We install equipment in workshops that make marble and granite table tops. They finish round tops with hand grinders, and we need a CNC machine that trims a round top to size and chamfers its edges.

1. Volume is 40 machines a year. The works cost aim is US$30,000 each.
2. Finished tops are 600 to 1,500 mm across, 20 or 30 mm thick, and up to 250 kg. Thickness changes only between batches.
3. The diameter must be within 0.5 mm either way. Both edges get a 2 mm chamfer in the same pass, without reclamping.
4. Undersides are sawn and uneven. The polished face must not be marked. The stone must stay held if power or air fails.
5. Wheels, heads and frame must take 600 N of grinding force at each wheel.
6. The bay is 3.7 m wide and 2.3 m deep, with the largest top on and every axis at its worst position. The operator's panel with its mounting, and open cabinet doors, are not counted. The doorway is 2.2 m high, and our forklift lifts 2.5 t.
7. Site supplies are 400 V three-phase at 40 A through a 63 A IEC 60309 connector, air at 6 bar and water at 3 bar. Motor ratings may total 18.5 kW. Coolant nozzles are G1/4, which our customers stock. Used water must leave by a 60 mm hose to a settling tank.
8. The machine works all shift in water and abrasive slurry.
9. One operator loads from the front, and the control panel must swing out of the way. Electrical equipment follows IEC 60204-1. We fit the perimeter fence on site.
10. The maker is a steel fabricator with a machine shop. Its everyday mill travels 500 by 400 mm, and time on its large mill costs over four times as much as drilling.

The designer's answer:

**Turn the stone or move the wheels**

The largest top settles the layout. If the stone stands still, a 75 mm trimming wheel must travel 1,575 mm in two directions, and the chamfering wheels must follow the rim all the way round too. If the stone turns, each tool, seen from above, only moves in and out along one radius. I choose a rotary table with one fixed beam behind it. The chamfering carriage runs on the left and the trimming carriage on the right, on shared rails. Each has 650 mm of stroke.

**Holding a sawn slab by its middle**

Vacuum under a 400 mm circle at 0.8 bar would pull about 10 kN, but a sawn underside leaks and then lets go without warning. I press the stone down with a 100 mm bore cylinder: 7,854 mm² × 0.6 MPa = 4.7 kN, or 4.4 kN as rated. The pad turns with the stone on a thrust bearing, and its rubber ring puts 4,700 / 28,700 = 0.16 MPa on the polish. The valve springs to a closed centre, which shuts the air in. It can still leak and a hose can burst, so the cylinder needs a pilot check valve, which isn't in the model yet.

The stone rests on a notched rubber ring, 476 by 400 mm, with a friction radius of 219 mm. At a friction of 0.5 it passes about 510 N m. With slurry I count on 0.3: 4,400 × 0.3 × 0.219 = 290 N m. The trimming spindle at its 13 N m peak gives 13 / 0.0375 = 347 N, which is 260 N m on a 1,500 mm top.

The table servo gives 7.2 N m through an 80:1 worm at 60%, or 345 N m. A planetary reducer would waste less, but it would need a brake and cost more, while the worm holds the table at rest. The reducer hangs on the table shaft, and a torque arm with a rubber bush 310 mm out takes 345 / 0.31 = 1.1 kN.

The shaft runs in two 32016 taper roller bearings in a cast iron pedestal. Turned from steel bar, the pedestal would start as a 74 kg billet. Sand cast it ends at about 17 kg, and 40 a year justify a pattern. It stands on a plate that is levelled on four jack screws and bedded in grout, so the deck needs no milling.

With 250 kg of stone and the clamp, the platen carries 6.85 kN. Taken as a cantilever from the hub's edge, its 15 mm plate sees about 35 MPa.

**Two cones on one rim**

One wheel could chamfer the upper edge and then the lower, but that takes two turns. I put one 45° cone above the slab and one below. Each gets its own vertical slide with a ball screw, servo and brake, so that the control can set each chamfer's width and part the wheels for loading.

Both wheels cut in line, on a 74 mm radius. For a 20 mm slab with 2 mm chamfers the two spindle axes come within 20 − 2 + 2 × 74 = 166 mm. Motors of 4 kW are 222 mm across, so mounted directly on the spindles, one above the other, they would overlap by 56 mm. I lift them 309 mm and drive each spindle by one V-belt: 2,890 × 125 / 90 = 4,010 rpm. The belt also lets me use standard motors. The slides stand 400 mm apart, and the lower spindle reaches the rim from beneath the upper head, in a 395 mm tube. The upper tube is 220 mm long. At 250 mm its wheel would stand 30 mm further in than the lower one, and the heads would have to close by 54 mm on a 20 mm slab. New wheels would then meet at 60, which leaves only 6 mm for the switch, the buffers and wear.

Each wheel works about 41 mm beyond the end of its tube. At 600 N the shaft is bent most at the nose bearings, 55 mm from the force: 600 × 55 / 1,530 = 22 MPa, low for C45. The 8 mm cross hole sees 600 × 17.5 / 700 = 15 MPa. The nose has a matched pair of angular contact bearings behind a lip seal and a slinger. The seal runs on a hardened sleeve of 420 stainless at 6.7 m/s. The rear bearing floats, so the shaft can grow as it warms.

The trimming spindle stands upright over the rim with nothing in its way, so a 5.5 kW, 6,000 rpm spindle motor carries it directly. The wheel cuts over 42 mm of its height, which covers either thickness. Its height changes once a batch at most, so that slide has a handwheel, a self-locking Tr25 × 5 screw and a thumb lock. The cost aim decides this: it saves a servo, brake, gearbox and drive.

**Beam and carriages**

The beam is a 300 × 200 × 10 mm tube, 2,000 mm clear between columns. At mid-span 600 N bends it 600 × 2,000³ / (48 × 210,000 × 6.4×10⁷) = 0.007 mm. Twist and the heads add more.

I expect the left carriage to weigh about 370 kg. If all of it hung at the spindle line, 400 mm ahead, the rails 200 mm apart would see 3.6 kN on each of four size 30 blocks. The lower head also hangs 400 mm to one side, which loads the blocks further, and two ribs stiffen its plate.

Each carriage has a 750 W servo, a 5:1 planetary reducer and a 32 × 10 ball screw: 2.4 × 5 × 2π / 0.010 × 0.85 = 6.4 kN at 100 mm/s. That is ten times the grinding force. A vertical servo could push 21 kN, so its drive is limited to 6 kN rated and 8 kN peak.

**What the shop asks of the shapes**

Apart from the pedestal's pattern and some drilling jigs, I avoid dedicated tooling at 40 a year. Base and portal are sawn tube and laser-cut S235 plate, welded. The two rail strips are welded to the bare beam and then milled in one setting, so the heat of their own welds cannot spoil them. The columns and brackets are welded on later and may still draw the beam a little, so the strips must be measured again afterwards.

The left cross plate is 660 × 515 mm, too large for the everyday mill. Its holes are drilled in a jig, but a dowel has less than 0.01 mm of play in its hole. So I set the mating pieces true on the bench, and drill and ream the dowel holes through both at once. Those pieces are then numbered as sets.

**Water, cables and hands**

Pleated covers close the beam's rails and screws. Aprons shield the undersides of the vertical slides. Belt guards are stainless. The cables to the heads arch over the beam in free loops, and a clamp on a mast takes the pull of seven of those on the left carriage.

The control cabinet stands behind the beam, inside the base's footprint. The panel hangs on an arm of 1,012 mm that swings through 110°.

The stop is category 1. The spindles brake at once, and two contactors in series drop out after 3 s. The pad comes down only while two buttons 352 mm apart are held. It moves only with both carriages at least 400 mm from the table axis.

**Assembly and service**

The base is welded, the portal is bolted on, and the levelling feet go in. The table plate is grouted, and the pedestal goes in from above. Rails, screws and carriers follow, then the hold-down, slides, heads, cabinet and panel. Edge spindles lift out as cartridges once coolant hoses, guard, belt and saddle caps are off. The table reducer comes out downwards, so the machine must be raised to change it. It must rest on trestles rated for 2.5 t, as much as your forklift lifts, before anyone reaches under, since its 2,200 kg is an estimate. A set of these trestles must come with each machine, but has still to be drawn.

**Check against the brief**

1. Cost: not costed; the parts must be priced before release. The hand slide, shared beam rails, worm table drive, standard belt-driven motors and welded tube serve it.
2. Tops: met. The strokes reach 1,660 mm, and the 480 mm platen suits tops from 600 mm. The platen carries 250 kg at 35 MPa, and its steel yields at about 200 or more.
3. Diameter: to be tested. Both chamfers in one turn: met on both thicknesses. The axes are drawn 190 mm apart, so a 20 mm slab needs the heads to close by 190 − 166 = 24 mm. A switch stops both slides at 32, the buffers meet at 35 and new wheels would meet at 40. That leaves (32 − 24) / 2 = 4 mm for wear on each wheel, or 3.5 mm on a slab 1 mm thin. The chamfers' 2 mm is not shown: an uneven underside tilts the stone, so its rim's rise and fall must be measured, and the slides may need a sensor to follow it.
4. Holding if power or air fails: not shown until the check valve is in; how long the cylinder keeps its pressure is to be tested. Whether black rubber stains pale marble is to be tested.
5. 600 N: met for the edge spindles' shafts, at 22 MPa, or 66 at a threefold notch, where C45 bears some 250; deflection of the heads and frame is to be tested. The makers must confirm the wheels and the trimming motor's bearings. The stone's grip misses it on large tops. Along a 1,500 mm rim 600 N asks 450 N m, against 290 from the grip. Trimming stays below that, but a snagged edge wheel could make the stone slip. The clamp needs 450 / (0.3 × 0.219) = 6.85 kN, so a 125 mm bore and a wider bracket. As rated that bore gives only 4.4 × 1.25² = 6.9 kN, so the friction of 0.3 must first be measured in slurry, and whether thin marble bears the force must be worked out. The table drive is rated at 345 N m, but no spindle can hold 600 N: trimming, the strongest, is rated at 8.8 / 0.0375 = 235 N. For a snag the drive is set to give up to 600 N m, which takes 600 / (80 × 0.6) = 12.5 N m from the servo, under twice its rating.
6. Space: met. Width is 3,280 of 3,700 mm with the left carriage fully out, depth 2,055 of 2,300 mm with the largest top, and height about 2.0 of 2.2 m. Mass is met by estimate, at about 2,200 of 2,500 kg.
7. Supplies: motor ratings total 18.5 kW, met. I estimate 37 A with every motor at its rating, too near 40 A to call met: it must be worked out from the motors' data sheets. The inlet must be checked against your 63 A connector. Air, water and G1/4 nozzles are met. The drain is missed in part: the 60 mm stub is there, but the deck is flat and has no rim, so some slurry runs off its edges. The deck needs a rim, and a tray under the 370 mm by which the largest top overhangs its front. The tray must lift off, so that small tops can still be loaded from close by. The heights of both have to be worked out with the drain's flow, since more than 15 mm of water on the deck would reach the bolted joint under the columns.
8. Slurry: to be tested. The vertical slides have aprons but no bellows, and the free cable loops will wear sooner than a chain would. The slides need bellows, and the loops a proven life or a chain.
9. Operator: front loading and the swinging panel are met. The stop circuit is laid out to IEC 60204-1, to be tested on the first machine. The pad's buttons fall short: they run through the touch panel, and one arm can span them with hand and elbow. They need a two-hand relay, and 550 mm between them or a shield (ISO 13851). The machine relies on your fence, and the gate's lock is missed. The stop circuit must take in a switch that keeps the gate locked until the wheels stand. How long they run on when the power fails, and nothing brakes them, has to be measured first.
10. Shop limits: met for the carriage plates. The beam's 2,200 mm rail strips and its hand holes, and the feet and saddle seats of the welded head brackets, still go on a larger machine than the everyday mill. The dowels between each vertical slide's plate and its head are still reamed in separate jigs, so some heads may need fitting by hand unless these too are reamed together.

**Not yet in the model that follows**

The clamp and its bracket, the check valve, the deck's rim and tray, the vertical slides' bellows, the trestles, the pad buttons' wider spacing or shield, and the gate and two-hand circuits. Release waits for them.

design.py (build123d, millimetres) builds the pieces and their assembly, and ends with product, the parts list, where each made piece names the folder of its shop programs. Part 1 of 6:

FILE: design.py
"""CNC stone disc trimming and edge machine: fixed beam, two carriages, rotary table with hold-down."""

import functools
import math
from collections import defaultdict
from contextlib import contextmanager

from build123d import *


UP, DOWN, LEFT, RIGHT, FRONT, BACK = (0, 0, 1), (0, 0, -1), (-1, 0, 0), (1, 0, 0), (0, -1, 0), (0, 1, 0)
ORIGIN = [(0, 0, 0)]


def grid(xs, ys, z=0):
    return [(x, y, z) for x in xs for y in ys]


def corners(x, y, z=0, about=(0, 0)):
    return grid((about[0] - x, about[0] + x), (about[1] - y, about[1] + y), z)


def ring(d, count, z=0, start=0, about=(0, 0)):
    turns = [math.radians(start + 360 * k / count) for k in range(count)]
    return [(about[0] + d / 2 * math.cos(a), about[1] + d / 2 * math.sin(a), z) for a in turns]


def row(count, pitch):
    return [(k - (count - 1) / 2) * pitch for k in range(count)]


def level(points, z):
    return [(p[0], p[1], z) for p in points]


def shifted(points, dx=0, dy=0, dz=0):
    return [(x + dx, y + dy, z + dz) for x, y, z in points]


# ---- Standard sizes
PITCH = {3: 0.5, 4: 0.7, 5: 0.8, 6: 1, 8: 1.25, 10: 1.5, 12: 1.75, 16: 2, 20: 2.5}
CORE = {3: 2.5, 4: 3.3, 5: 4.2, 6: 5, 8: 6.8, 10: 8.5, 12: 10.2, 16: 14, 20: 17.5}
CLEAR = {3: 3.4, 4: 4.5, 5: 5.5, 6: 6.6, 8: 9, 10: 11, 12: 13.5, 16: 17.5}
SPOT = {6: 11, 8: 15, 10: 18, 12: 20}  # counterbores for ISO 4762 heads
CAP_HEAD = {3: 5.5, 4: 7, 5: 8.5, 6: 10, 8: 13, 10: 16, 12: 18, 16: 24}
KEY_SIZE = {3: 2.5, 4: 3, 5: 4, 6: 5, 8: 6, 10: 8, 12: 10, 16: 14}
FLATS = {4: 7, 5: 8, 6: 10, 8: 13, 10: 16, 12: 18, 16: 24, 20: 30}
HEX_HEAD = {10: 6.4, 12: 7.5, 16: 10}
NUT_HIGH = {4: 3.2, 5: 4.7, 6: 5.2, 8: 6.8, 10: 8.4, 16: 14.8, 20: 18}
WASHERS = {10: (10.5, 20, 2), 12: (13, 24, 2.5), 16: (17, 30, 3), 20: (21, 37, 3)}
BEARINGS = {"6003": (17, 35, 10), "6005": (25, 47, 12), "6204": (20, 47, 14), "7004": (20, 42, 12), "7005": (25, 47, 12),
            "7205": (25, 52, 15), "32016": (80, 125, 29)}
KEYS = {16: (5, 5, 3), 18: (6, 6, 3.5), 19: (6, 6, 3.5), 22: (6, 6, 3.5), 25: (8, 7, 4), 28: (8, 7, 4), 42: (12, 8, 5),
        70: (20, 12, 7.5)}  # DIN 6885 by shaft: width, height, depth of the seat
G14, G14_PITCH, G14_CORE = 13.16, 1.337, 11.8  # ISO 228 G1/4
G12, G12_PITCH = 20.96, 1.814  # ISO 228 G1/2
SLIP, WIDE_SLIP = 0.04, 0.1  # comes off a shaft or pilot that slides into its bore, and off the table's large ones
TIGHT, HEAVY = 0.01, 0.04  # interference on a ground seat: k5 or N6 for a ball bearing, n6 or P7 for the table's taper rollers
SNUG = 0.003  # interference of a js5 shaft in a spindle's matched pair: a tighter seat would add to the preload that is ground into it
NIP = 0.3  # a pair of bearings stands so far proud of its seat: the cap clamps it even at its least width, 0.24 under (ISO 492)
VENT = 6
CABLE_WAY, SWITCH_WAY = 25, 12

# ---- Base
BASE_W, BASE_FRONT, BASE_D = 2400, -380, 1600
DECK_Z, DECK_T = 600, 10
TUBE, TUBE_WALL = 150, 6
LOWER_RAIL_Z = 225
FOOT_Z, FOOT_T, FOOT_TOE, FOOT_SCREW = 15, 20, 80, 45
GUSSET_T, GUSSET_H, GUSSET_X = 8, 115, 57
BEARER_X = 330  # cross rails each side of the table
FRAME_TOP, LEG_Z = DECK_Z - DECK_T, FOOT_Z + FOOT_T
LEG_X = (BASE_W - TUBE) / 2
LEG_YS = (BASE_FRONT + TUBE / 2, BASE_FRONT + BASE_D - TUBE / 2)
BASE_MID = BASE_FRONT + BASE_D / 2
DRAIN_Y, DRAIN_D, DRAIN_WALL = 950, 60, 4
CAGE_X, CAGE_YS, CAGE_POST, CAGE_WALL, CAGE_Z, CAGE_T = 220, (-150, 400), 50, 4, 220, 12
CAGE_WINDOW = ((-130, 185), (-130, 385))  # the table's drive goes in and out through it

# ---- Rotary table; heights from the floor
TABLE_PLATE, GROUT_T = (510, 700, 19), 3
TABLE_BOLTS, TABLE_JACKS, JACK_SET_L = corners(215, 203), corners(215, 250), 20
PEDESTAL_Z, PEDESTAL_TOP = DECK_Z + GROUT_T + TABLE_PLATE[2], 809
FOOT_RING, FOOT_RING_STEP = (224, 3), (224.4, 2.3)  # O-ring under the pedestal's flange and the step that it is stretched on
PEDESTAL_D, PEDESTAL_SPIGOT, PEDESTAL_FLANGE, PEDESTAL_FLANGE_T, PEDESTAL_CORE = 156, 150, 240, 22, 110
PEDESTAL_SCREWS = ring(204, 6, start=30)
TABLE_BEARING_ZS, GREASE_RING_T = (600, 764), 0.4
COLLAR_D, HUB_BORE, DRIVE_END = 100, 70, 42  # table shaft
SHAFT_FOOT, SHAFT_STEP, SHAFT_THREAD, SHAFT_NUT = 203, 360, (582, 602), 75
CONE_SLIP = 0.02  # g6: the upper cone passes over the lower seat, and the locknut can move the lower cone
HUB_Z, HUB_FLANGE_Z, HUB_TOP, HUB_D = 812, 826, 868, 200
SKIRT_Z, SKIRT_D, SKIRT_BORE = 796, 170, 160
# Platens are changed to suit the work, on one spigot: this one takes discs from 600 up, one of 300 the smaller and the thin ones
PLATEN_Z, PLATEN_D, PLATEN_T, PLATEN_SEAT, PLATEN_FACE = 862, 480, 15, 100, 3
GRIP_DS, GRIP_DRAINS, GRIP_DRAIN = (476, 400), 18, (26, 4)  # the rubber ring, and the notches in each of its edges
PLATEN_SCREWS = ring(160, 6)
END_DISC_T, END_DISC_SCREWS = 8, ring(40, 3, start=60)
HUB_KEY, DRIVE_KEY = (840, 50), (280, 100)  # middle and length
SLAB_D, SLAB_T = 820, 20
SLAB_Z = PLATEN_Z + PLATEN_T + PLATEN_FACE
SLAB_TOP = SLAB_Z + SLAB_T
# Worm gearboxes: centre distance, case, height, height of the worm, reach of the motor flange, output bore, worm housing
WORM_BOXES = {110: (110, 240, 144, 72, 160, 42, 104), 50: (50, 96, 100, 55, 100, 18, 64)}
REDUCER_Z, REDUCER_CIRCLE, REDUCER_COLLAR, REDUCER_WASHER_T = 200, 165, 54, 8
REDUCER_SCREWS = ring(REDUCER_CIRCLE, 4, start=45)
TORQUE_R, TORQUE_ANGLE, TORQUE_T, TORQUE_BUSH = 310, 135, 12, (25, 28)  # the reducer's torque arm and its rubber bush
# Servo frames: body length, spigot, bolt circle, screw, shaft, shaft length, corner relief
SERVOS = {130: (185, 110, 145, 8, 22, 55, 41), 80: (108, 70, 90, 6, 19, 35, 26)}
ENCODER_L = 30

# ---- Portal
BEAM_FACE, BEAM_Z, BEAM_HALF, BEAM_H, BEAM_D, BEAM_WALL = 400, 1370, 1205, 300, 200, 10
BEAM_TOP, BEAM_BOTTOM, BEAM_BACK = BEAM_Z + BEAM_H / 2, BEAM_Z - BEAM_H / 2, BEAM_FACE + BEAM_D
COLUMN, COLUMN_WALL = 200, 8
COLUMN_X, COLUMN_Y = (BASE_W - COLUMN) / 2, BEAM_FACE + BEAM_D / 2
PAD_L, PAD_T = 290, 15
PAD_BOLTS = grid((-70, 0, 70), (-125, 125))
PAD_DOWELS = [(-35, 125, 0), (35, -125, 0)]
COLUMN_WAY = -72  # the table's cables come down inside the right column
COLUMN_Z = DECK_Z + 2 * PAD_T
END_T, END_SHIM, END_FLANGE_T = 19, 1, 20
END_BOLTS, END_DOWELS, END_WINDOW = corners(65, 115), grid((0,), (-115, 115)), 80  # from the middle of the beam's section
HAND_HOLE_XS, HAND_HOLE, HAND_COVER = (-860, -400, 400, 860), (160, 100, 20), (204, 144)  # under the beam
HAND_SCREWS, HAND_GASKET_T = corners(92, 62), 3
STOP_STATION_AT, STOP_STATION_SCREWS = (50, 1100), grid((0,), (-42, 42))  # on the right column's outer face: behind its middle, height

# ---- Beam axes
# Profile guides: rail width, height, hole pitch, screw, counterbore depth; block width, length, height, hole square, hole depth
GUIDES = {30: (28, 26, 80, 8, 12, 60, 97, 45, 40, 10), 25: (23, 22, 60, 6, 9, 48, 84, 40, 35, 8)}
X_RAIL_L, X_RAIL_V, X_RAIL_HOLES = 2200, 100, 28
STRIP_W, STRIP_T, RAIL_SHOULDER = 40, 24, 3
X_BLOCKS = corners(70, X_RAIL_V)
CARRIER_W, CARRIER_T = 260, 24
CARRIER_BACK = STRIP_T + GUIDES[30][7]
CARRIER_FACE = CARRIER_BACK + CARRIER_T
CARRIER_SCREWS, CARRIER_TOOLING = [*grid((-110, 110), (0,)), *corners(20, 128)], corners(20, 70)
CARRIER_DOWELS = [(110, 60, 0), (-110, -60, 0)]
CARRIER_DATUMS = grid((X_BLOCKS[0][0], X_BLOCKS[-1][0]), (X_RAIL_V + GUIDES[30][5] / 2 + 4,))  # two pins that one rail's blocks lie against
X_SCREW_W = 37
X_TRAVEL = (330, 980)  # carrier's middle from the table axis
LEFT_X, RIGHT_X = -560, 715
# Flanged nuts, DIN 69051: screw, body, length, flange, flange thickness, across flats, bolt circle, bolt
NUTS = {32: (32, 50, 90, 80, 14, 62, 65, 8), 25: (25, 40, 51, 62, 10, 48, 51, 6)}
# Nut housings: length, width, seat to axis, axis to back, screws along, screws across
NUT_HOUSINGS = {32: (60, 96, CARRIER_BACK - X_SCREW_W, 31, 16, 39), 25: (41, 84, 27, 25, 10, 34)}
X_NUT_FACE = 120  # outer face of the nut's flange from the carrier's middle
X_BUFFER, TAIL_L, TAIL_ROOM, TAIL_FLOAT, TAIL_SHIM = 35, 25, 4, 7, 2
X_TAIL_FACE = X_TRAVEL[0] + X_NUT_FACE - NUTS[32][2] - X_BUFFER
X_END = BEAM_HALF + END_SHIM + END_T
HOUSING_NOSE = X_END - (X_TRAVEL[1] + X_NUT_FACE + X_BUFFER)
HOUSING_D, HOUSING_L, HOUSING_PILOT, HOUSING_SEAT, HOUSING_FLOOR = 106, 85, 70, -14, 16
HOUSING_SCREWS, GEARHEAD_SCREWS = ring(88, 4, start=45), ring(90, 4)
GEARHEAD_L, GEARHEAD_SHAFT, GEARHEAD_FLANGE = 85, 30, 10
COUPLING_Z, COUPLING_D, COUPLING_HUB, COUPLING_JAW = 31, 50, 18, 12
CLAMP_SCREW, KEY_WAY, KEY_WAY_SUNK = (17, 7), 10, 7  # a hub's clamping screw, off the axis and from the hub's back; the holes for its key
KEY_WAYS = [(HOUSING_D / 2, CLAMP_SCREW[0], COUPLING_Z + CLAMP_SCREW[1]),
            (HOUSING_D / 2, -CLAMP_SCREW[0], COUPLING_Z + 2 * COUPLING_HUB + COUPLING_JAW - CLAMP_SCREW[1])]
# Tail blocks: width, seat to axis, axis to front, bearing, screws across, screw
TAILS = {32: (96, X_SCREW_W - TAIL_SHIM, 29, "6204", 37, 8), 25: (84, 27, 25, "6003", 31, 6)}
CAPS = {"7205": (69, 44, 61), "7004": (64, 36, 54)}  # bearing caps: outside, bore, bolt circle
CAP_T = 5
SWITCH, SWITCH_L, SWITCH_HOLES = 25, 40, (-8, 8)
X_SWITCHES = grid((385, 1078), (64,))  # they see the nut housing 8 to 9 before each buffer
OIL_W = 60
OIL_CROSSING = (12, 45, CARRIER_BACK - 2.5)  # lines cross the screw flat on the carrier's back: toward the nut, up and down from the screw, w
CENTRE_W, CENTRE_H, CENTRE_T = 220, 140, 70
CENTRE_SCREWS = corners(92, 48)
BELLOWS_H, BELLOWS_W, PLEAT, PLEATS, CLOTH = 320, 89, 14, 30, 1.2
BELLOWS_TOP, BELLOWS_LAP = BEAM_H / 2 + PLEAT + 1.5, 22  # the upper leg laps over the beam's round corner and rides on its top
FRAME_T, FRAME_GAP, FRAME_TAB, FRAME_W, FRAME_SCREW_W, FRAME_SCREW_IN = 2, 2, 20, 90, 80, 10
FRAME_OFF = FRAME_T + FRAME_GAP

# ---- Vertical slides; v is the height above the middle of the rails, w the distance ahead of the slide's plate
SLIDE_T = 24
SLIDE_FACE = BEAM_FACE - CARRIER_FACE - SLIDE_T
SLIDE_GAP, LEFT_MID, RIGHT_MID = 400, 1390, 1305
Z_RAIL_L, Z_RAIL_U, Z_RAIL_HOLES, RISER_W, RISER_T = 460, 70, 8, 30, 14
Z_BLOCKS = corners(Z_RAIL_U, 80)
Z_PLATE_W, Z_PLATE_VS, Z_PLATE_T = 212, (-250, 130), 19
Z_PLATE_DATUMS = grid((Z_RAIL_U + GUIDES[25][5] / 2 + 3,), (Z_BLOCKS[0][1], Z_BLOCKS[-1][1]))  # two pins that one rail's blocks lie against
RISER_DOWELS, HEAD_BLOCK_DOWELS, POST_DOWEL, DOWEL_IN = (-180, 180), (-62, 62), 13, 10
SLIDE_FOOT, APRON_T, APRON_SCREWS = -240, 2, (-40, 40)
CROSS_RIB, CROSS_RIB_US, CROSS_RIB_VS = (25, 70), (-515, 125), (-190, 205)  # behind the cross plate, under and over the bellows
CROSS_RIB_SCREWS = (-500, -400, -250, -160, 0, 110)
MAST_U, MAST, MAST_SCREWS, MAST_WAY = 95, (70, 235, 5), grid((-20, 20), (0,)), (15, 90, 0)  # cable mast; heights from the upper rib's middle
CABLE_CLAMP, CABLE_CLAMP_AT, CABLE_CLAMP_SCREWS = (30, 106, 30), (-15, 168), grid((0,), (-47, 47))
CLAMPED = {"Z2 switches": (4, -37), "Z1 switches": (4, -29), "Z2 encoder": (7, -19), "Z2 power": (9, -7), "Z1 encoder": (7, 5), "Z1 power": (9, 17),
           "lower motor": (13, 32)}  # cables in the clamp: diameter, height
Z_PLATE_BACK = RISER_T + GUIDES[25][7]
Z_PLATE_FACE = SLIDE_FACE - Z_PLATE_BACK - Z_PLATE_T
Z_SCREW_W, Z_STROKE, Z_NUT_FACE, Z_BUFFER = 27, 200, 125, 10
LOWER_SET = -20  # the lower head stands so far off the middle of its stroke
HEAD_BLOCK, HEAD_BLOCK_BORE = (150, 40, 72), 30
HEAD_BLOCK_V = Z_NUT_FACE + Z_STROKE / 2 + Z_BUFFER
HEAD_BLOCK_TOP = HEAD_BLOCK_V + HEAD_BLOCK[1]
HEAD_BLOCK_SCREWS = corners(42, 10, about=(0, HEAD_BLOCK_V + HEAD_BLOCK[1] / 2))
GEARBOX_SCREWS = grid((-63, 63), (-34, 4))
Z_TAIL_FACE = Z_NUT_FACE - Z_STROKE / 2 - NUTS[25][2] - Z_BUFFER
Z_SWITCH_U, Z_SWITCH_VS, Z_SWITCH_W = 110, (-215, 215), 15  # they see a guide block 7 before each buffer
Z_SCREW_END, Z_KEY = 98, (60, 50)
STEM_L, HANDWHEEL_D, HANDWHEEL_HUB, HANDWHEEL_BORE = 192, 150, 24, 16
LOCK_Z, LOCK_L, LOCK_OPEN = -32, 35, 180  # thumb screw of the hand slide
POSTS, POST_D, Z_PLATE_TOOLING = grid((-70, 70), (-25, -225)), 40, grid((0,), (20, -150))

# ---- Edge heads; u from the slide's middle, v from the spindle's axis
HEAD_T, MOTOR_H, BELT_CENTRES = 15, 112, 309
BELT_TRAVEL = 15  # each way, to lay the belt on and to take it up
STUD_BAR, JACK_LUG, JACK_SCREWS, JACK_L = (166, 25, 12), (60, 16, 20), grid((-20, 20), (0,)), 60
POST_L = Z_PLATE_FACE - MOTOR_H - HEAD_T
MOTOR_D, MOTOR_L, MOTOR_SHAFT, MOTOR_SHAFT_L = 222, 360, 28, 60  # IEC frame 112M
MOTOR_FEET, MOTOR_FEET_ZS, MOTOR_FOOT_T, MOTOR_TOE = 95, (-70, -210), 14, 20
JACK_TIP = BELT_CENTRES - MOTOR_FEET - MOTOR_TOE
JACK_V = JACK_TIP - BELT_TRAVEL - 4 - JACK_LUG[1] / 2
LOWER_Z, UPPER_Z = 825, 1015
BELT_OFF = 45  # belt's plane from the motor's shoulder and from the spindle tube's end
# By head: spindle height, motor shoulder, way its shaft points, tube's length, saddles, guard's left side, manifold
HEADS = {"lower": (LOWER_Z, -5, 1, 395, (125, 440), -2, (350, -56)), "upper": (UPPER_Z, -140, -1, 220, (-100, 40), -228, (20, 85))}
SPINDLE_D, SPINDLE_BORE, SHAFT_D, SHAFT_SEAT = 65, 40, 30, 25
SLINGER_L, WHEEL_D, WHEEL_L, WHEEL_WEB = 30, 150, 45, 20
PULLEY_HUB, SPINDLE_KEY, SPINDLE_THREADS = 56, (-30, 32), (14, 25)
REAR_FLOAT = 2  # room for the rear bearing to move as the shaft warms
NOSE_SPIGOT, NOSE_T, NOSE_SCREWS, NOSE_SEAL = 2, 10, ring(56, 6), (32, 42, 7)
NOSE_IN = NOSE_SPIGOT - NIP  # face of the nose bearings from the tube's end
SLINGER_FLOOR, SLINGER_LIP, TOMMY_D, TOMMY_Z = 10, -3, 8, 23.5  # from the tube's end; a bar through slinger and shaft holds the spindle
PULLEY_DS, PULLEY_W = (125, 90), 22  # datum diameters, one SPA groove to DIN 2211
GROOVE_DATUM, GROOVE_OVER, GROOVE_DEEP = 11, 2.8, 13.8
GROOVE_ANGLES = dict(zip(PULLEY_DS, (38, 34)))  # DIN 2211: 34 up to a datum diameter of 118, 38 above it
BELT_SECTION = (12.7, 10)  # XPA
SADDLE_T, SADDLE_W, SADDLE_SCREW, SADDLE_GAP, CAP_HIGH, CAP_EAR = 25, 104, 42, 1, 45, 24
SADDLE_SEAT = (40, 124, 1)  # milled in the head plate
GUARD_W, GUARD_T, GUARD_RS, GUARD_FOOT = 85, 1.5, (85, 54), 26
GUARD_SCREWS = grid((20, GUARD_W - 20), (BELT_CENTRES + GUARD_RS[0] + 16, -GUARD_RS[1] - 16))
GUARD_SLOTS, SLOT_COVER, SLOT_COVER_SCREWS = (46 + 2 * BELT_TRAVEL, 50), (24, 96, MOTOR_H - 24), grid((16,), (-30, 30))  # motor's, spindle's
LOWER_PLATE = (-235, 100, 465, -80, 60, 575)  # left, right, arm's end, bottom, arm's top, top
# The heads close by 24 to chamfer both edges of a 20 slab in one turn. At 32 a switch stops both slides, at 35 two buffers meet; wheels and steel meet at 40
ARM_NOTCH, UPPER_EDGE, HEAD_BUFFER, HEAD_BUFFER_US, HEAD_SWITCH = (160, 275), -80, (25, 15), (-40, 20), (-185, -80, 0)
COWL_T, COWL_D, COWL_H = 3, 80, 285  # its legs pass the ram of the brake
RIB = (100, 80, 8)
MANIFOLD, MANIFOLD_SCREWS, MANIFOLD_PORTS = (100, 40, 30), grid((-35, 35), (-12,)), grid((5, 35), (7,))

# ---- Trimming head; u from the slide's middle, heights from the spindle's nose
TRIM_U, TRIM_Z, TRIM_H, TRIM_D = -107, 985, 140, 262
TRIM_FEET = grid((-100, 100), (145, 325))
TRIM_POST_L = Z_PLATE_FACE - TRIM_H - HEAD_T
TRIM_MANIFOLD = (-15, 55)
SHIELD_W, SHIELD_H, SHIELD_T, SHIELD_TOP = 120, 250, 2, 30
SHIELD_SCREWS = grid((-35, 35), (SHIELD_TOP - 14,))
TOOL_D, TOOL_L, TOOL_DROP = 75, 70, 50

# ---- Hold-down
BACK_T, SHELF_Z, SHELF_W, SHELF_T, SHELF_NOSE, WEB_T = 20, 1340, 120, 20, -65, 12
BRACKET_FACE = BEAM_FACE - CENTRE_T - BACK_T
CYLINDER, CYLINDER_L, CYLINDER_BORE, CLAMP_RANGE = 110, 438, 100, (-15, 285)  # ISO 15552, 100 x 300
CYLINDER_SCREWS = corners(44.5, 44.5)
ROD_D, ROD_THREAD = 25, 40
YOKE_T, YOKE_TOP = 20, SHELF_Z - 51 - CLAMP_RANGE[1]
GUIDE_AT, GUIDE_D, GUIDE_L = (-25, 105), 30, 420
GUIDE_SCREWS = ring(60, 4, start=45, about=GUIDE_AT)
PAD_D, PAD_DISC, PAD_FACE = 300, 10, 5
SWIVEL_Z, SWIVEL_H, SWIVEL_FLANGE = SLAB_TOP + PAD_FACE + PAD_DISC, 53, 10
SWIVEL_SCREWS = ring(94, 4, start=45)
SWIVEL_RADIAL, SWIVEL_THRUST, THRUST_D, THRUST_H = 11, 28, 47, 15
AIR_VALVE_SCREWS = grid((45, 85), (45,))  # on the right web: ahead of the back plate, above the shelf

# ---- Cabinet
CABINET, CABINET_X, CABINET_Y, CABINET_Z = (1320, 700, 300), -175, 700, 1290
SHEET, LIP, COVER_T = 1.5, 25, 2
BRACKET_XS, ANGLE, ANGLE_T, BRACKET_L = (-750, 400), 60, 6, 380
BRACKET_BOLT_YS = (760, 930)
PANEL, PANEL_V, PANEL_OFF, SPACER_D = (1190, 560, 5), 30, 15, 25
PANEL_SCREWS = corners(575, 260)
ENTRY_US, ENTRY_V, ENTRY, ENTRY_SCREWS = (-105, 505), -298, (200, 56), corners(90, 19)
ENTRY_COLUMNS, ENTRY_ROWS = row(7, 22), (-11, 11)
ENTRY_HOLES = grid(ENTRY_COLUMNS, ENTRY_ROWS)
ENTRY_Z = CABINET_Z + CABINET[1] / 2 + ENTRY_V
JAMB_W, JAMB_T, MULLION, MULLION_TAB = 60, 4, (70, 25), (50, 24)
DOOR_US, DOOR_OFF, DOOR_RIM, DOOR_SEAL = (6, 620), 4, 16, (12, 6)  # edges from the cabinet's middle; the seal is squeezed by a third
HINGE_U, HINGE_VS, HINGE_OFF, HINGE_L = DOOR_US[1] + 8, (-230, 230), 12, 60
HINGE_SCREW_US, HINGE_SCREW_VS = (-21, 42), (-18, 18)  # from the pin: on the jamb, on the door
DOOR_EARTH, DOOR_STOP = (280, 550), (40, 12)  # the stop bears on the mullion, and limits the seal's squeeze
LATCHES, LATCH_GRIP, CAM_T = grid((-200, 200), (53,)), COVER_T + DOOR_OFF + MULLION[1], 4
OUTLET_AT, OUTLET, OUTLET_CUT, OUTLET_SCREWS = (200, 150), 210, 170, 96
ISOLATOR_AT, INLET_AT, FAN_AT = (185, 120), (-230, 180), (-200, 180)  # on the side walls: height, depth
# Units on the mounting panel, as seen from behind: width, height, depth
UNITS = {"Servo drive": (70, 170, 170), "Inverter": (140, 230, 170), "Mains filter": (70, 200, 100), "Braking resistor": (70, 200, 70)}
UNIT_PLACES = {"Servo drive": [(u, 130) for u in (-120, -20, 80, 180, 280)], "Inverter": [(-300, 130)], "Mains filter": [(-480, 130)],
               "Braking resistor": [(440, 130)]}
DIN_L, DIN_U, DIN_V, DIN_SCREWS = 940, -90, -140, row(5, 210)  # EN 60715 rail, 35 x 7.5
BREAKER = (54, 85, 72)
MODULES = {"Main breaker": BREAKER, "Control breaker": BREAKER, "Main contactor": (55, 120, 120), "Drive breaker": BREAKER,
           "Motor starter": (45, 130, 110), "Power supply": (63, 125, 115), "Safety relay": (45, 100, 115), "Motion controller": (180, 100, 85),
           "Thermistor relay": (23, 90, 100), "Terminal strip": (124, 55, 48)}
MODULE_PLACES = {"Main breaker": (-530,), "Control breaker": (-472,), "Main contactor": (-412, -354), "Drive breaker": (-294, -236),
                 "Motor starter": (-180, -130), "Power supply": (-70,), "Safety relay": (-12,), "Motion controller": (105,), "Thermistor relay": (210,),
                 "Terminal strip": (290,)}
BOARD, BOARD_AT, BOARD_SCREWS, BOARD_OFF = (150, 90, 1.6), (470, -140), corners(70, 40), 12
BOARD_OUTS, BOARD_ROW, BOARD_SUPPLY, BOARD_INPUTS, BOARD_PLUG = row(6, 21), 36, -45, 15, 12  # its sockets, and their height
EARTH_L, EARTH_U, EARTH_UP = 18, -60, 100  # earth studs; the strap joins the right column to the deck
DECK_EARTH, BEAM_EARTH = (COLUMN_X + EARTH_U, COLUMN_Y + PAD_L / 2 + 60), (CABINET_X + ENTRY_US[1], -110, -BEAM_D)
WATER_VALVE_XS, REGULATOR_Z, OILER_Z = (-950, 700), 1000, 950  # behind the beam and the columns

# ---- Pendant and arm
PIVOT, SWIVEL_AT, ARM_Z, ARM = (-1100, 500), (-1720, -300), 1840, (40, 60, 3)
PENDANT, PENDANT_TOP = (560, 400, 140), 1726
FLANGE_D, FLANGE_T, FLANGE_CIRCLE = 120, 12, 100
FLANGE_SCREWS = ring(FLANGE_CIRCLE, 4, start=45)
POST_TUBE, POST_FOOT, POST_SCREWS = (76, 6), 130, corners(52, 52)
BEAM_TOOLING = corners(COLUMN_X + POST_SCREWS[-1][0], POST_SCREWS[-1][1])  # for clamping on the router: under the post's screws, and plugged on the right
PIN_D, PIN_FLANGE, PIN_CAP_SCREWS, WINDOW = 45, 16, ring(35, 4, start=45), 26
SLEEVE_D, SLEEVE_BORE, SLEEVE_L, SLEEVE_FLAT = 80, 50, 168, 34
BUSH_FLANGE, BUSH_L, PIN_CAP_T, DRAG_WASHER, DRAG_SPRING, DISC_SPRING_D = 2.5, 30, 8, 1, 4, 90
STOP_R, STOP_D, STOP_L, STOP_SUNK, NOTCH_R, NOTCH_DEEP = 35, 10, 24, 15, 34.6, 7
SLEEVE_Z = PENDANT_TOP + PIN_FLANGE + BUSH_FLANGE
PIN_L = PIN_FLANGE + SLEEVE_L + 2 * BUSH_FLANGE + DRAG_WASHER + DRAG_SPRING
SWING = 55  # each way from the middle, on both pivots
ARM_SET = 25  # the arm stands so far round from the middle of its swing
ARM_SPAN = math.dist(PIVOT, SWIVEL_AT)
ARM_ANGLE = math.degrees(math.atan2(SWIVEL_AT[1] - PIVOT[1], SWIVEL_AT[0] - PIVOT[0]))
FASCIA, FASCIA_SCREWS = (510, 350, 2), corners(247, 167)
SCREEN, SCREEN_AT, SCREEN_CUT = (222, 156), (25, 14), (196, 130)
SCREEN_SCREWS = corners(104, 71, about=SCREEN_AT)
BUTTON_HOLE, BUTTON_V = 22.3, -122  # IEC 60947-5-1, 22 mm
BUTTON_US = [-168 + 44 * k for k in range(9)]
STOP_AT, JOYSTICK_AT, METER_AT = (-218, BUTTON_V), (-192, -12), (-192, 112)
SELECTORS = [(184, 58), (184, 10), (184, -46), (-126, 34)]


# ======== Features. Holes, turned profiles and folds are noted with the piece, as its drawing's tables.
NOTED = defaultdict(list)


def piece(make):
    @functools.cache
    @functools.wraps(make)
    def built(*sizes):
        NOTED.clear()
        shape = make(*sizes)
        shape.noted = {kind: list(NOTED[kind]) for kind in ("holes", "profile", "folds", "keyseats", "threads")}
        return shape
    return built


def block(xs, ys, zs, mode=Mode.ADD):
    with Locations((min(xs), min(ys), min(zs))):
        Box(*(abs(b - a) for a, b in (xs, ys, zs)), align=Align.MIN, mode=mode)


def span(size, middle=0):
    return (middle - size / 2, middle + size / 2)


def rod(d, length, points=ORIGIN, along=UP, mode=Mode.ADD):
    with Locations(*[Plane(p, z_dir=along).location for p in points]):
        Cylinder(d / 2, length, align=(Align.CENTER, Align.CENTER, Align.MIN), mode=mode)


def bore(d, length, points=ORIGIN, along=UP):
    rod(d, length, points, along, Mode.SUBTRACT)


def taper(d0, d1, length, points=ORIGIN, along=UP, mode=Mode.ADD):
    with Locations(*[Plane(p, z_dir=along).location for p in points]):
        Cone(d0 / 2, d1 / 2, length, align=(Align.CENTER, Align.CENTER, Align.MIN), mode=mode)


def hexagon(flats, high, z=0, mode=Mode.ADD):
    with BuildSketch(Plane.XY.offset(z)) as s:
        RegularPolygon(flats / 2, 6, major_radius=False)
    extrude(s.sketch, high, mode=mode)


def onward(points, along, by):
    return [tuple(Vector(p) + Vector(along) * by) for p in points]


def drilled(d, points, depth, along=DOWN, blind=False, **more):
    bore(d, depth, points, along)
    if blind:
        taper(d, 0, 0.3 * d, onward(points, along, depth), along, Mode.SUBTRACT)
    NOTED["holes"] += [dict(at=p, along=along, d=d, depth=depth, blind=blind, **more) for p in points]


def thread(d, pitch, start, end, male=False):
    NOTED["threads"].append({"male": male, "d": d, "pitch": pitch, "from": list(start), "to": list(end)})


def tapped(m, points, depth, along=DOWN, blind=True, pitch=None, core=None):
    pitch, core = pitch or PITCH[m], core or CORE[m]
    drilled(core, points, depth + 3 * pitch * blind, along, blind, tap=m, tap_depth=depth, pitch=pitch)
    bore(m, depth, points, along)


def threaded(m, points, depth, along=DOWN, pitch=None):
    """Tapped holes of a bought unit."""
    bore(m, depth, points, along)
    for start, end in zip(points, onward(points, along, depth)):
        thread(m, pitch or PITCH[m], start, end)


def reamed(d, points, depth, along=DOWN, blind=False):
    """H7, for a dowel or a bush."""
    drilled(d, points, depth, along, blind, ream=True)


def matched(d, points, depth, along=DOWN, blind=False):
    """H7, for a pair of dowels: drilled and reamed through two pieces at once, while these are screwed together."""
    drilled(d, points, depth, along, blind, ream=True, matched=True)


def counterbored(m, points, depth, sunk, along=DOWN):
    drilled(CLEAR[m], points, depth, along, counterbore=SPOT[m], sunk=sunk)
    bore(SPOT[m], sunk, points, along)


def countersunk(m, points, depth, along=DOWN):
    top = round(2.24 * m, 1)  # ISO 10642
    drilled(CLEAR[m], points, depth, along, countersink=top)
    taper(top, CLEAR[m], (top - CLEAR[m]) / 2, points, along, Mode.SUBTRACT)


def turned(profile, mode=Mode.ADD, on=Plane.XZ):
    """Revolves corners (diameter, z), or (diameter, z, chamfer), about Z."""
    points, plain = [], [Vector(p[0] / 2, p[1]) for p in profile]
    for k, (corner, given) in enumerate(zip(plain, profile)):
        sides = (plain[k - 1], plain[(k + 1) % len(plain)])
        points += [corner + (side - corner).normalized() * given[2] for side in sides] if len(given) > 2 else [corner]
    with BuildSketch(on) as s:
        with BuildLine():
            Polyline(*points, close=True)
        make_face()
    revolve(s.sketch, Axis(on.origin, on.y_dir), mode=mode)
    NOTED["profile"] = [(round(p.X, 4), round(p.Y, 4)) for p in points]


def outline(points, thick, radius=0, z=0, mode=Mode.ADD):
    with BuildSketch(Plane.XY.offset(z)) as s:
        with BuildLine():
            Polyline(*points, close=True)
        make_face()
        if radius:
            fillet(s.vertices(), radius)
    extrude(s.sketch, thick, dir=UP, mode=mode)


def plate(w, h, thick, radius=3, at=(0, 0), z=0, mode=Mode.ADD):
    with BuildSketch(Plane.XY.offset(z)) as s:
        with Locations(at):
            RectangleRounded(w, h, radius)
    extrude(s.sketch, thick, mode=mode)


def box_tube(w, h, wall, length, on=Plane.XY):
    """Cold-formed hollow section to EN 10219."""
    with BuildSketch(on) as s:
        RectangleRounded(w, h, 2 * wall)
        RectangleRounded(w - 2 * wall, h - 2 * wall, wall, mode=Mode.SUBTRACT)
    extrude(s.sketch, length)


def key_shape(shaft, middle, length, high, mode):
    wide, _, seat = KEYS[shaft]
    with BuildSketch(Plane((shaft / 2 - seat, 0, middle), x_dir=UP, z_dir=RIGHT)) as s:
        SlotOverall(length, wide)
    extrude(s.sketch, high, mode=mode)


def keyseat(shaft, middle, length):
    key_shape(shaft, middle, length, KEYS[shaft][1], Mode.SUBTRACT)
    NOTED["keyseats"].append((shaft, middle, length))


def shaft_seat(code, tight=TIGHT):
    return BEARINGS[code][0] + tight, BEARINGS[code][2]


def housing_seat(code, tight=TIGHT):
    return BEARINGS[code][1] - tight, BEARINGS[code][2]


def keyway_top(shaft):
    return shaft / 2 - KEYS[shaft][2] + KEYS[shaft][1] + 0.3


def keyway(shaft, zs):
    block((0, keyway_top(shaft)), span(KEYS[shaft][0]), zs, Mode.SUBTRACT)


def walk(start, heading, steps, thick):
    """Both faces of a folded strip in XZ. Steps are straight lengths and bends (angle, inside radius); a positive angle folds up."""
    at, legs = Vector(*start), []
    for step in steps:
        ahead = Vector(1, 0).rotate(Axis.Z, heading)
        up = ahead.rotate(Axis.Z, 90)
        if isinstance(step, tuple):
            angle, radius = step
            centre = at + up * (radius + thick if angle > 0 else -radius)
            legs.append([[centre + (p - centre).rotate(Axis.Z, angle * f) for f in (0, 0.5, 1)] for p in (at, at + up * thick)])
            heading += angle
        else:
            legs.append([[p, p + ahead * step] for p in (at, at + up * thick)])
        at = legs[-1][0][-1]
    return legs


def folded(start, heading, steps, thick, ys):
    legs = walk(start, heading, steps, thick)
    with BuildSketch(Plane.XZ.offset(-ys[0])) as s:
        with BuildLine():
            for side in (side for leg in legs for side in leg):
                ThreePointArc(*side) if len(side) == 3 else Line(*side)
            Line(legs[0][0][0], legs[0][1][0])
            Line(legs[-1][0][-1], legs[-1][1][-1])
        make_face()
    extrude(s.sketch, ys[1] - ys[0], dir=BACK)
    NOTED["folds"] = [start, heading, steps, thick, ys]


# ======== Base
@piece
def make_leg():
    with BuildPart() as p:
        box_tube(TUBE, TUBE, TUBE_WALL, FRAME_TOP - LEG_Z)
        drilled(VENT, [(0, TUBE / 2, 60)], TUBE_WALL, FRONT)
    return p.part


@piece
def make_frame_rail(length):
    with BuildPart() as p:
        box_tube(TUBE, TUBE, TUBE_WALL, length)
        drilled(VENT, [(0, -TUBE / 2, length / 2)], TUBE_WALL, BACK)  # underneath
    return p.part


def make_long_rail():
    return make_frame_rail(LEG_X - TUBE)


def make_cross_rail():
    return make_frame_rail(BASE_D - 2 * TUBE)


@piece
def make_deck():
    with BuildPart() as p:
        plate(BASE_W, BASE_D, DECK_T, 2 * TUBE_WALL, (0, BASE_MID))
        drilled(PEDESTAL_SPIGOT + 10, [(0, 0, DECK_T)], DECK_T)
        drilled(CLEAR[16], level(TABLE_BOLTS, DECK_T), DECK_T)
        drilled(DRAIN_D - 2 * DRAIN_WALL, [(0, DRAIN_Y, DECK_T)], DECK_T)
        drilled(CABLE_WAY, [(COLUMN_X + COLUMN_WAY, COLUMN_Y, DECK_T)], DECK_T)
        tapped(6, [(*DECK_EARTH, DECK_T)], DECK_T, blind=False)
    return p.part


@piece
def make_drain_stub():  # takes a 60 mm hose to the settling tank
    with BuildPart() as p:
        rod(DRAIN_D, 80)
        bore(DRAIN_D - 2 * DRAIN_WALL, 80)
    return p.part


@piece
def make_foot_plate():
    with BuildPart() as p:
        plate(TUBE, TUBE + FOOT_TOE, FOOT_T, 8, (0, -FOOT_TOE / 2))
        tapped(20, [(0, -TUBE / 2 - FOOT_SCREW, FOOT_T)], FOOT_T, blind=False)
    return p.part


@piece
def make_foot_gusset():
    with BuildPart() as p:
        outline([(0, 0), (FOOT_TOE - 10, 0), (FOOT_TOE - 10, 10), (10, GUSSET_H), (0, GUSSET_H)], GUSSET_T)
    return p.part


@piece
def make_levelling_foot():
    with BuildPart() as p:
        turned([(0, 0), (80, 0), (80, 5), (40, 8), (20, 8), (20, 60), (0, 60)])
        hexagon(14, 14, 60)
        thread(20, PITCH[20], (0, 0, 8), (0, 0, 60), True)
    return p.part


@piece
def make_column_plate(pad):
    with BuildPart() as p:
        plate(COLUMN, PAD_L, PAD_T, 6)
        if pad:
            tapped(12, level(PAD_BOLTS, PAD_T), PAD_T, blind=False)
        else:
            drilled(CLEAR[12], level(PAD_BOLTS, PAD_T), PAD_T)
        reamed(10, level(PAD_DOWELS, PAD_T), PAD_T)
        drilled(CABLE_WAY + 3 * pad, [(COLUMN_WAY, 0, PAD_T)], PAD_T)
    return p.part


def make_column_pad():
    return make_column_plate(True)


def make_column_flange():
    return make_column_plate(False)


@piece
def make_cage_post():
    with BuildPart() as p:
        box_tube(CAGE_POST, CAGE_POST, CAGE_WALL, FRAME_TOP - CAGE_Z)
        drilled(VENT, [(0, CAGE_POST / 2, 30)], CAGE_WALL, FRONT)
    return p.part


@piece
def make_cage_floor():
    xs, ys = CAGE_WINDOW
    with BuildPart() as p:
        plate(2 * CAGE_X + CAGE_POST + 16, CAGE_YS[1] - CAGE_YS[0] + CAGE_POST + 16, CAGE_T, 10, (0, sum(CAGE_YS) / 2))
        plate(xs[1] - xs[0], ys[1] - ys[0], CAGE_T, 8, (sum(xs) / 2, sum(ys) / 2), mode=Mode.SUBTRACT)
        tapped(10, ring(2 * TORQUE_R, 1, CAGE_T, TORQUE_ANGLE), CAGE_T, blind=False)
    return p.part


@piece
def make_torque_arm():  # about the table's axis, the bush toward +X
    hub, eye = REDUCER_CIRCLE / 2 + 18, 28
    flank = Vector(0, 1).rotate(Axis.Z, -math.degrees(math.asin((hub - eye) / TORQUE_R)))
    a, b = flank * hub, Vector(TORQUE_R, 0) + flank * eye
    with BuildPart() as p:
        with BuildSketch():
            with BuildLine():
                Line(a, b)
                ThreePointArc(b, (TORQUE_R + eye, 0), (b.X, -b.Y))
                Line((b.X, -b.Y), (a.X, -a.Y))
                ThreePointArc((a.X, -a.Y), (-hub, 0), a)
            make_face()
        extrude(amount=TORQUE_T, dir=UP)
        drilled(80, [(0, 0, TORQUE_T)], TORQUE_T)
        drilled(CLEAR[10], ring(REDUCER_CIRCLE, 4, TORQUE_T), TORQUE_T)
        reamed(TORQUE_BUSH[0], [(TORQUE_R, 0, TORQUE_T)], TORQUE_T)
    return p.part


# ======== Rotary table; the pedestal, shaft and hub are drawn at their heights above the floor
@piece
def make_table_plate():
    thick = TABLE_PLATE[2]
    with BuildPart() as p:
        plate(*TABLE_PLATE, 10)
        drilled(PEDESTAL_SPIGOT + 0.5, [(0, 0, thick)], thick)
        drilled(CLEAR[16], level(TABLE_BOLTS, thick), thick)
        tapped(12, level(PEDESTAL_SCREWS + TABLE_JACKS, thick), thick, blind=False)
    return p.part


@piece
def make_grout():  # beds the levelled table plate, and seals the deck's holes under it
    with BuildPart() as p:
        plate(*TABLE_PLATE[:2], GROUT_T, 10)
        bore(PEDESTAL_SPIGOT + 10, GROUT_T)
        bore(CLEAR[16], GROUT_T, TABLE_BOLTS)
        bore(CLEAR[12], GROUT_T, TABLE_JACKS)
    return p.part


@piece
def make_pedestal():
    seat, wide = housing_seat("32016", HEAVY)
    low, high = TABLE_BEARING_ZS
    flange, step, rebate = PEDESTAL_Z + PEDESTAL_FLANGE_T, FOOT_RING_STEP[0], PEDESTAL_Z + FOOT_RING_STEP[1]
    with BuildPart() as p:
        turned([(seat, low, 1), (PEDESTAL_SPIGOT, low, 1), (PEDESTAL_SPIGOT, PEDESTAL_Z), (step, PEDESTAL_Z), (step, rebate),
                (PEDESTAL_FLANGE, rebate, 1), (PEDESTAL_FLANGE, flange, 2), (PEDESTAL_D, flange, 8), (PEDESTAL_D, PEDESTAL_TOP, 2), (seat, PEDESTAL_TOP, 1),
                (seat, high), (PEDESTAL_CORE, high), (PEDESTAL_CORE, low + wide), (seat, low + wide)])
        drilled(CLEAR[12], level(PEDESTAL_SCREWS, flange), PEDESTAL_FLANGE_T)
    return p.part


@piece
def make_table_shaft():
    (seat, wide), (slide, _), high = shaft_seat("32016", HEAVY), shaft_seat("32016", -CONE_SLIP), TABLE_BEARING_ZS[1]
    end, neck, top = DRIVE_END - SLIP, HUB_BORE - WIDE_SLIP, HUB_TOP - 1
    shoulder, run_out = REDUCER_Z + WORM_BOXES[110][2], SHAFT_THREAD[1] + 3
    with BuildPart() as p:
        turned([(0, SHAFT_FOOT), (end, SHAFT_FOOT, 1), (end, shoulder), (REDUCER_COLLAR, shoulder), (REDUCER_COLLAR, SHAFT_STEP), (70, SHAFT_STEP, 2),
                (70, SHAFT_THREAD[0]), (SHAFT_NUT, SHAFT_THREAD[0], 1.5), (SHAFT_NUT, run_out), (slide, run_out, 1), (slide, high), (seat, high),
                (seat, high + wide), (COLLAR_D, high + wide, 0.5), (COLLAR_D, HUB_Z, 1.5), (neck, HUB_Z), (neck, top, 1), (0, top)])
        thread(SHAFT_NUT, 2, (0, 0, SHAFT_THREAD[0]), (0, 0, SHAFT_THREAD[1]), True)
        keyseat(DRIVE_END, *DRIVE_KEY)
        keyseat(HUB_BORE, *HUB_KEY)
        tapped(8, level(END_DISC_SCREWS, top), 18)
        tapped(12, [(0, 0, SHAFT_FOOT)], 24, UP)
    return p.part


@piece
def make_table_hub():  # its skirt throws the slurry clear of the seal
    seat = PLATEN_SEAT - WIDE_SLIP
    with BuildPart() as p:
        turned([(HUB_BORE, HUB_Z, 1), (SKIRT_BORE, HUB_Z), (SKIRT_BORE, SKIRT_Z, 1), (SKIRT_D, SKIRT_Z, 1), (SKIRT_D, HUB_FLANGE_Z),
                (HUB_D, HUB_FLANGE_Z, 1), (HUB_D, PLATEN_Z, 1), (seat, PLATEN_Z), (seat, HUB_TOP, 1), (HUB_BORE, HUB_TOP, 0.5)])
        keyway(HUB_BORE, (HUB_Z, HUB_TOP))
        tapped(12, level(PLATEN_SCREWS, PLATEN_Z), 23)
    return p.part


@piece
def make_end_disc():
    with BuildPart() as p:
        rod(90, END_DISC_T)
        countersunk(8, level(END_DISC_SCREWS, END_DISC_T), END_DISC_T)
    return p.part


@piece
def make_platen():
    with BuildPart() as p:
        turned([(PLATEN_SEAT, 0, 1), (PLATEN_D, 0, 1), (PLATEN_D, PLATEN_T, 1), (PLATEN_SEAT, PLATEN_T, 0.5)])
        countersunk(12, level(PLATEN_SCREWS, PLATEN_T), PLATEN_T)
    return p.part


@piece
def make_flat_ring(outside, inside, thick):
    with BuildPart() as p:
        rod(outside, thick)
        bore(inside, thick)
    return p.part


@piece
def make_platen_face():
    """The notches let the water out from under the slab. 4.7 kN at a radius of 219 and a friction of 0.5 carry 510 N m:
    600 N on the rim of a 1500 disc asks 450, and the spindles' peak of 350 N asks 260.
    In slurry, at a friction of 0.3, the rated 4.4 kN carry only 290."""
    long, wide = GRIP_DRAIN
    with BuildPart() as p:
        with BuildSketch():
            Circle(GRIP_DS[0] / 2)
            Circle(GRIP_DS[1] / 2, mode=Mode.SUBTRACT)
            for k, edge in enumerate(GRIP_DS):
                with PolarLocations(edge / 2, GRIP_DRAINS, k * 180 / GRIP_DRAINS):
                    SlotOverall(2 * long, wide, mode=Mode.SUBTRACT)
        extrude(amount=PLATEN_FACE)
    return p.part


@piece
def make_slab():
    with BuildPart() as p:
        rod(SLAB_D, SLAB_T)
        chamfer(p.edges().filter_by(GeomType.CIRCLE), 2)
    return p.part


# ======== Portal; the beam is drawn from the middle of its face, Y up and Z ahead
def both_sides(points):
    """The left half of the beam is the right half turned about its middle."""
    return [*points, *[(-x, -y, z) for x, y, z in points]]


def tail_screws(size):
    return grid((TAIL_L / 2,), span(2 * TAILS[size][4]))


def switch_screws(points, upright=False):
    return [(x + s * (not upright), y + s * upright, z) for x, y, z in points for s in SWITCH_HOLES]


def water_valve_screws(x):
    return grid(span(60, x), (0,))


SWITCH_WAYS = shifted(X_SWITCHES, SWITCH_L + 10)
BEAM_WAY_XS = [CABINET_X + ENTRY_US[side] + ENTRY_COLUMNS[column] for side, column in ((0, 0), (0, 2), (1, 2), (1, 4), (1, 6))]

@piece
def make_column(right):
    with BuildPart() as p:
        box_tube(COLUMN, COLUMN, COLUMN_WALL, BEAM_BOTTOM - COLUMN_Z)
        high = (OILER_Z if right else REGULATOR_Z) - COLUMN_Z
        tapped(6, [(x, COLUMN / 2, high) for x in span(110)], COLUMN_WALL, FRONT, False)
        drilled(VENT, [(0, COLUMN / 2, 40)], COLUMN_WALL, FRONT)
        if right:
            tapped(6, [(EARTH_U, COLUMN / 2, EARTH_UP)], COLUMN_WALL, FRONT, False)
            tapped(5, [(COLUMN / 2, STOP_STATION_AT[0], STOP_STATION_AT[1] - COLUMN_Z + v) for _, v, _ in STOP_STATION_SCREWS], COLUMN_WALL, LEFT, False)
    return p.part


def make_left_column():
    return make_column(False)


def make_right_column():
    return make_column(True)


@piece
def make_beam():
    with BuildPart() as p:
        box_tube(BEAM_H, BEAM_D, BEAM_WALL, 2 * BEAM_HALF, Plane((-BEAM_HALF, 0, -BEAM_D / 2), x_dir=BACK, z_dir=RIGHT))
        tapped(8, both_sides(shifted(tail_screws(32), X_TAIL_FACE - TAIL_L)), BEAM_WALL, blind=False)
        tapped(4, both_sides(switch_screws(X_SWITCHES)), BEAM_WALL, blind=False)
        drilled(SWITCH_WAY, both_sides(SWITCH_WAYS), BEAM_WALL)
        drilled(CABLE_WAY, grid(BEAM_WAY_XS, (ENTRY_Z - BEAM_Z,), -BEAM_D), BEAM_WALL, UP)
        tapped(5, [q for x in WATER_VALVE_XS for q in level(water_valve_screws(x), -BEAM_D)], BEAM_WALL, UP, False)
        tapped(6, [BEAM_EARTH], BEAM_WALL, UP, False)
        drilled(CABLE_WAY, [(COLUMN_X + COLUMN_WAY, -BEAM_H / 2, -BEAM_D / 2)], BEAM_WALL, BACK)
        drilled(CABLE_WAY, [(PIVOT[0], BEAM_H / 2, BEAM_FACE - PIVOT[1])], BEAM_WALL, FRONT)
        drilled(CLEAR[6], [(x, -BEAM_H / 2, v - BEAM_D / 2) for x, v, _ in BEAM_TOOLING], BEAM_WALL, BACK)
        drilled(KEY_WAY, [(x, BEAM_H / 2, v - BEAM_D / 2) for x, v, _ in BEAM_TOOLING if x > 0], BEAM_WALL, FRONT)
        tapped(8, [(PIVOT[0] + x, BEAM_H / 2, BEAM_FACE - PIVOT[1] + y) for x, y, _ in POST_SCREWS], BEAM_WALL, FRONT, False)
        with BuildSketch(Plane((0, -BEAM_H / 2, -BEAM_D / 2), x_dir=RIGHT, z_dir=BACK)):
            with Locations(*grid(HAND_HOLE_XS, (0,))):
                RectangleRounded(*HAND_HOLE)
        extrude(amount=BEAM_WALL, mode=Mode.SUBTRACT)
        tapped(5, [(x + u, -BEAM_H / 2, v - BEAM_D / 2) for x in HAND_HOLE_XS for u, v, _ in HAND_SCREWS], BEAM_WALL, BACK, False)
    return p.part


@piece
def make_hand_plate(thick, gasket):
    with BuildPart() as p:
        plate(*HAND_COVER, thick, 10)
        if gasket:
            plate(*HAND_HOLE[:2], thick, HAND_HOLE[2], mode=Mode.SUBTRACT)
        drilled(CLEAR[5], level(HAND_SCREWS, thick), thick)
    return p.part


def make_hand_hole_cover():
    return make_hand_plate(COVER_T, False)


def make_hand_hole_gasket():
    return make_hand_plate(HAND_GASKET_T, True)


def frame_screw_holes(xs, z, depth=12):
    for way, y in ((FRONT, BEAM_H / 2), (BACK, -BEAM_H / 2)):
        tapped(5, grid(xs, (y,), z), depth, way)


END_MIDDLE = -BEAM_D / 2 - X_SCREW_W


@piece
def make_end_flange():  # dressed to the tube and welded into the beam's end
    with BuildPart() as p:
        plate(BEAM_D - 2 * BEAM_WALL, BEAM_H - 2 * BEAM_WALL, END_FLANGE_T, BEAM_WALL)
        drilled(END_WINDOW, [(0, 0, END_FLANGE_T)], END_FLANGE_T)
        tapped(12, level(END_BOLTS, END_FLANGE_T), END_FLANGE_T, blind=False)
        reamed(8, level(END_DOWELS, END_FLANGE_T), END_FLANGE_T)
    return p.part


@piece
def make_end_shim():  # lapped or packed to suit: it squares the end plate to the rails
    with BuildPart() as p:
        plate(BEAM_D, BEAM_H, END_SHIM, 2 * BEAM_WALL)
        drilled(END_WINDOW, [(0, 0, END_SHIM)], END_SHIM)
        drilled(CLEAR[12], level(END_BOLTS, END_SHIM), END_SHIM)
        drilled(8.2, level(END_DOWELS, END_SHIM), END_SHIM)
    return p.part


@piece
def make_end_plate():  # drawn about the ball screw, X ahead
    with BuildPart() as p:
        plate(BEAM_D + FRAME_W, BEAM_H, END_T, 2, ((FRAME_W - BEAM_D) / 2 - X_SCREW_W, 0))
        bore(HOUSING_PILOT, END_T)
        taper(HOUSING_PILOT + 1, HOUSING_PILOT, 0.5, [(0, 0, END_T)], DOWN, Mode.SUBTRACT)
        tapped(6, level(HOUSING_SCREWS, END_T), END_T, blind=False)
        drilled(CABLE_WAY, [(END_MIDDLE, 0, END_T)], END_T)
        drilled(15, shifted(END_BOLTS, END_MIDDLE, 0, END_T), END_T)  # wide, so that the seat can be brought in line with the screw
        reamed(8, shifted(END_DOWELS, END_MIDDLE, 0, END_T), END_T)
        frame_screw_holes((FRAME_SCREW_W - X_SCREW_W,), FRAME_SCREW_IN - END_SHIM)
    return p.part


@piece
def make_rail_strip():
    with BuildPart() as p:
        block(span(X_RAIL_L), span(STRIP_W), (0, STRIP_T))
        block(span(X_RAIL_L), (-STRIP_W / 2, -GUIDES[30][0] / 2), (STRIP_T, STRIP_T + RAIL_SHOULDER))  # the rail lies against it
        tapped(8, grid(row(X_RAIL_HOLES, GUIDES[30][2]), (0,), STRIP_T), STRIP_T, blind=False)
    return p.part


@piece
def make_centre_pad():  # stands between the rails for the hold-down
    with BuildPart() as p:
        block(span(CENTRE_W), span(CENTRE_H), (0, CENTRE_T))
        tapped(16, level(CENTRE_SCREWS, CENTRE_T), 32)
    return p.part


@piece
def make_cabinet_bracket():
    with BuildPart() as p:
        outline([(0, 0), (ANGLE, 0), (ANGLE, ANGLE_T), (ANGLE_T, ANGLE_T), (ANGLE_T, ANGLE), (0, ANGLE)], BRACKET_L)
        drilled(CLEAR[10], [(35, 0, y - BEAM_BACK) for y in BRACKET_BOLT_YS], ANGLE_T, BACK)
    return p.part


# ======== Guides and screws
def rail_section(size, play=0):
    wide, high = GUIDES[size][0] / 2 + play, GUIDES[size][1] + play
    half = [(wide, 0), (wide, 0.25 * high), (wide - 3, 0.35 * high), (wide - 3, 0.55 * high), (wide, 0.68 * high), (wide, high - 2), (wide - 2, high)]
    with BuildSketch(Plane.YZ) as s:
        with BuildLine():
            Polyline(*half, *[(-y, z) for y, z in half[::-1]], close=True)
        make_face()
    return s.sketch


@piece
def make_rail(size, length, holes):
    _, high, pitch, m, sunk, *_ = GUIDES[size]
    with BuildPart() as p:
        extrude(rail_section(size), length / 2, both=True)
        counterbored(m, grid(row(holes, pitch), (0,), high), high, sunk)
    return p.part


@piece
def make_guide_block(size):
    _, _, _, m, _, wide, long, high, square, deep = GUIDES[size]
    with BuildPart() as p:
        block(span(long - 26), span(wide), (6, high))
        block(span(long), span(wide - 2), (6, high - 1))  # end caps with double wipers
        extrude(rail_section(size, 0.04), long, both=True, mode=Mode.SUBTRACT)
        threaded(m, corners(square / 2, square / 2, high), deep)
    return p.part


def block_screws(size, places, z):
    return [q for x, y, _ in places for q in corners(GUIDES[size][8] / 2, GUIDES[size][8] / 2, z, (x, y))]


def nut_bolts(size, z):
    return [q for q in ring(NUTS[size][6], 8, z) if abs(q[0]) < NUTS[size][6] / 2 - 1]


@piece
def make_screw_nut(size):  # from the flange's outer face, its flats across X
    d, body, long, flange, thick, flats, _, m = NUTS[size]
    with BuildPart() as p:
        turned([(d + 0.1, -long), (body - SLIP, -long, 1), (body - SLIP, -thick), (flange, -thick), (flange, 0, 0.5), (d + 0.1, 0)])
        block(span(flats), span(flange), (-long, 0), Mode.INTERSECT)
        bore(CLEAR[m], thick, nut_bolts(size, 0), DOWN)
    return p.part


def housing_screws(size):
    """Along and across the screw, from the outer face of the nut's flange."""
    long, _, _, _, along, across = NUT_HOUSINGS[size]
    return corners(along, across, about=(-NUTS[size][4] - long / 2, 0))


@piece
def make_nut_housing(size):  # from the face that bears the nut's flange, its seat toward +X
    long, wide, seat, back, *_ = NUT_HOUSINGS[size]
    _, body, _, _, thick, _, _, m = NUTS[size]
    with BuildPart() as p:
        block((-back, seat), span(wide), (-long, 0))
        bore(body, long, along=DOWN)
        taper(body + 1, body, 0.5, along=DOWN, mode=Mode.SUBTRACT)
        tapped(m, nut_bolts(size, 0), 2 * m + 2)
        tapped(m, [(seat, y, x + thick) for x, y, _ in housing_screws(size)], 2 * m + 1, LEFT)
    return p.part


def make_x_nut_housing():
    return make_nut_housing(32)


def make_z_nut_housing():
    return make_nut_housing(25)


@piece
def make_tail_block(size):  # from its outer face, the screw coming from +Z, its seat toward -X
    wide, seat, front, code, across, m = TAILS[size]
    _, outside, long = BEARINGS[code]  # H7: the bearing floats as the screw grows
    with BuildPart() as p:
        block((-seat, front), span(wide), (0, TAIL_L))
        bore(size + TAIL_ROOM, TAIL_L)
        bore(outside, long + TAIL_FLOAT)
        taper(outside + 1, outside, 0.5, mode=Mode.SUBTRACT)
        counterbored(m, [(front, y, x) for x, y, _ in tail_screws(size)], seat + front, m + 7 + (m == 8) * 0.5, LEFT)
    return p.part


def make_x_tail_block():
    return make_tail_block(32)


def make_z_tail_block():
    return make_tail_block(25)


@piece
def make_tail_shim():  # picked to suit: it brings the tail block in line with the rails
    with BuildPart() as p:
        plate(TAIL_L, TAILS[32][0], TAIL_SHIM, 2, (TAIL_L / 2, 0))
        drilled(CLEAR[8], level(tail_screws(32), TAIL_SHIM), TAIL_SHIM)
    return p.part
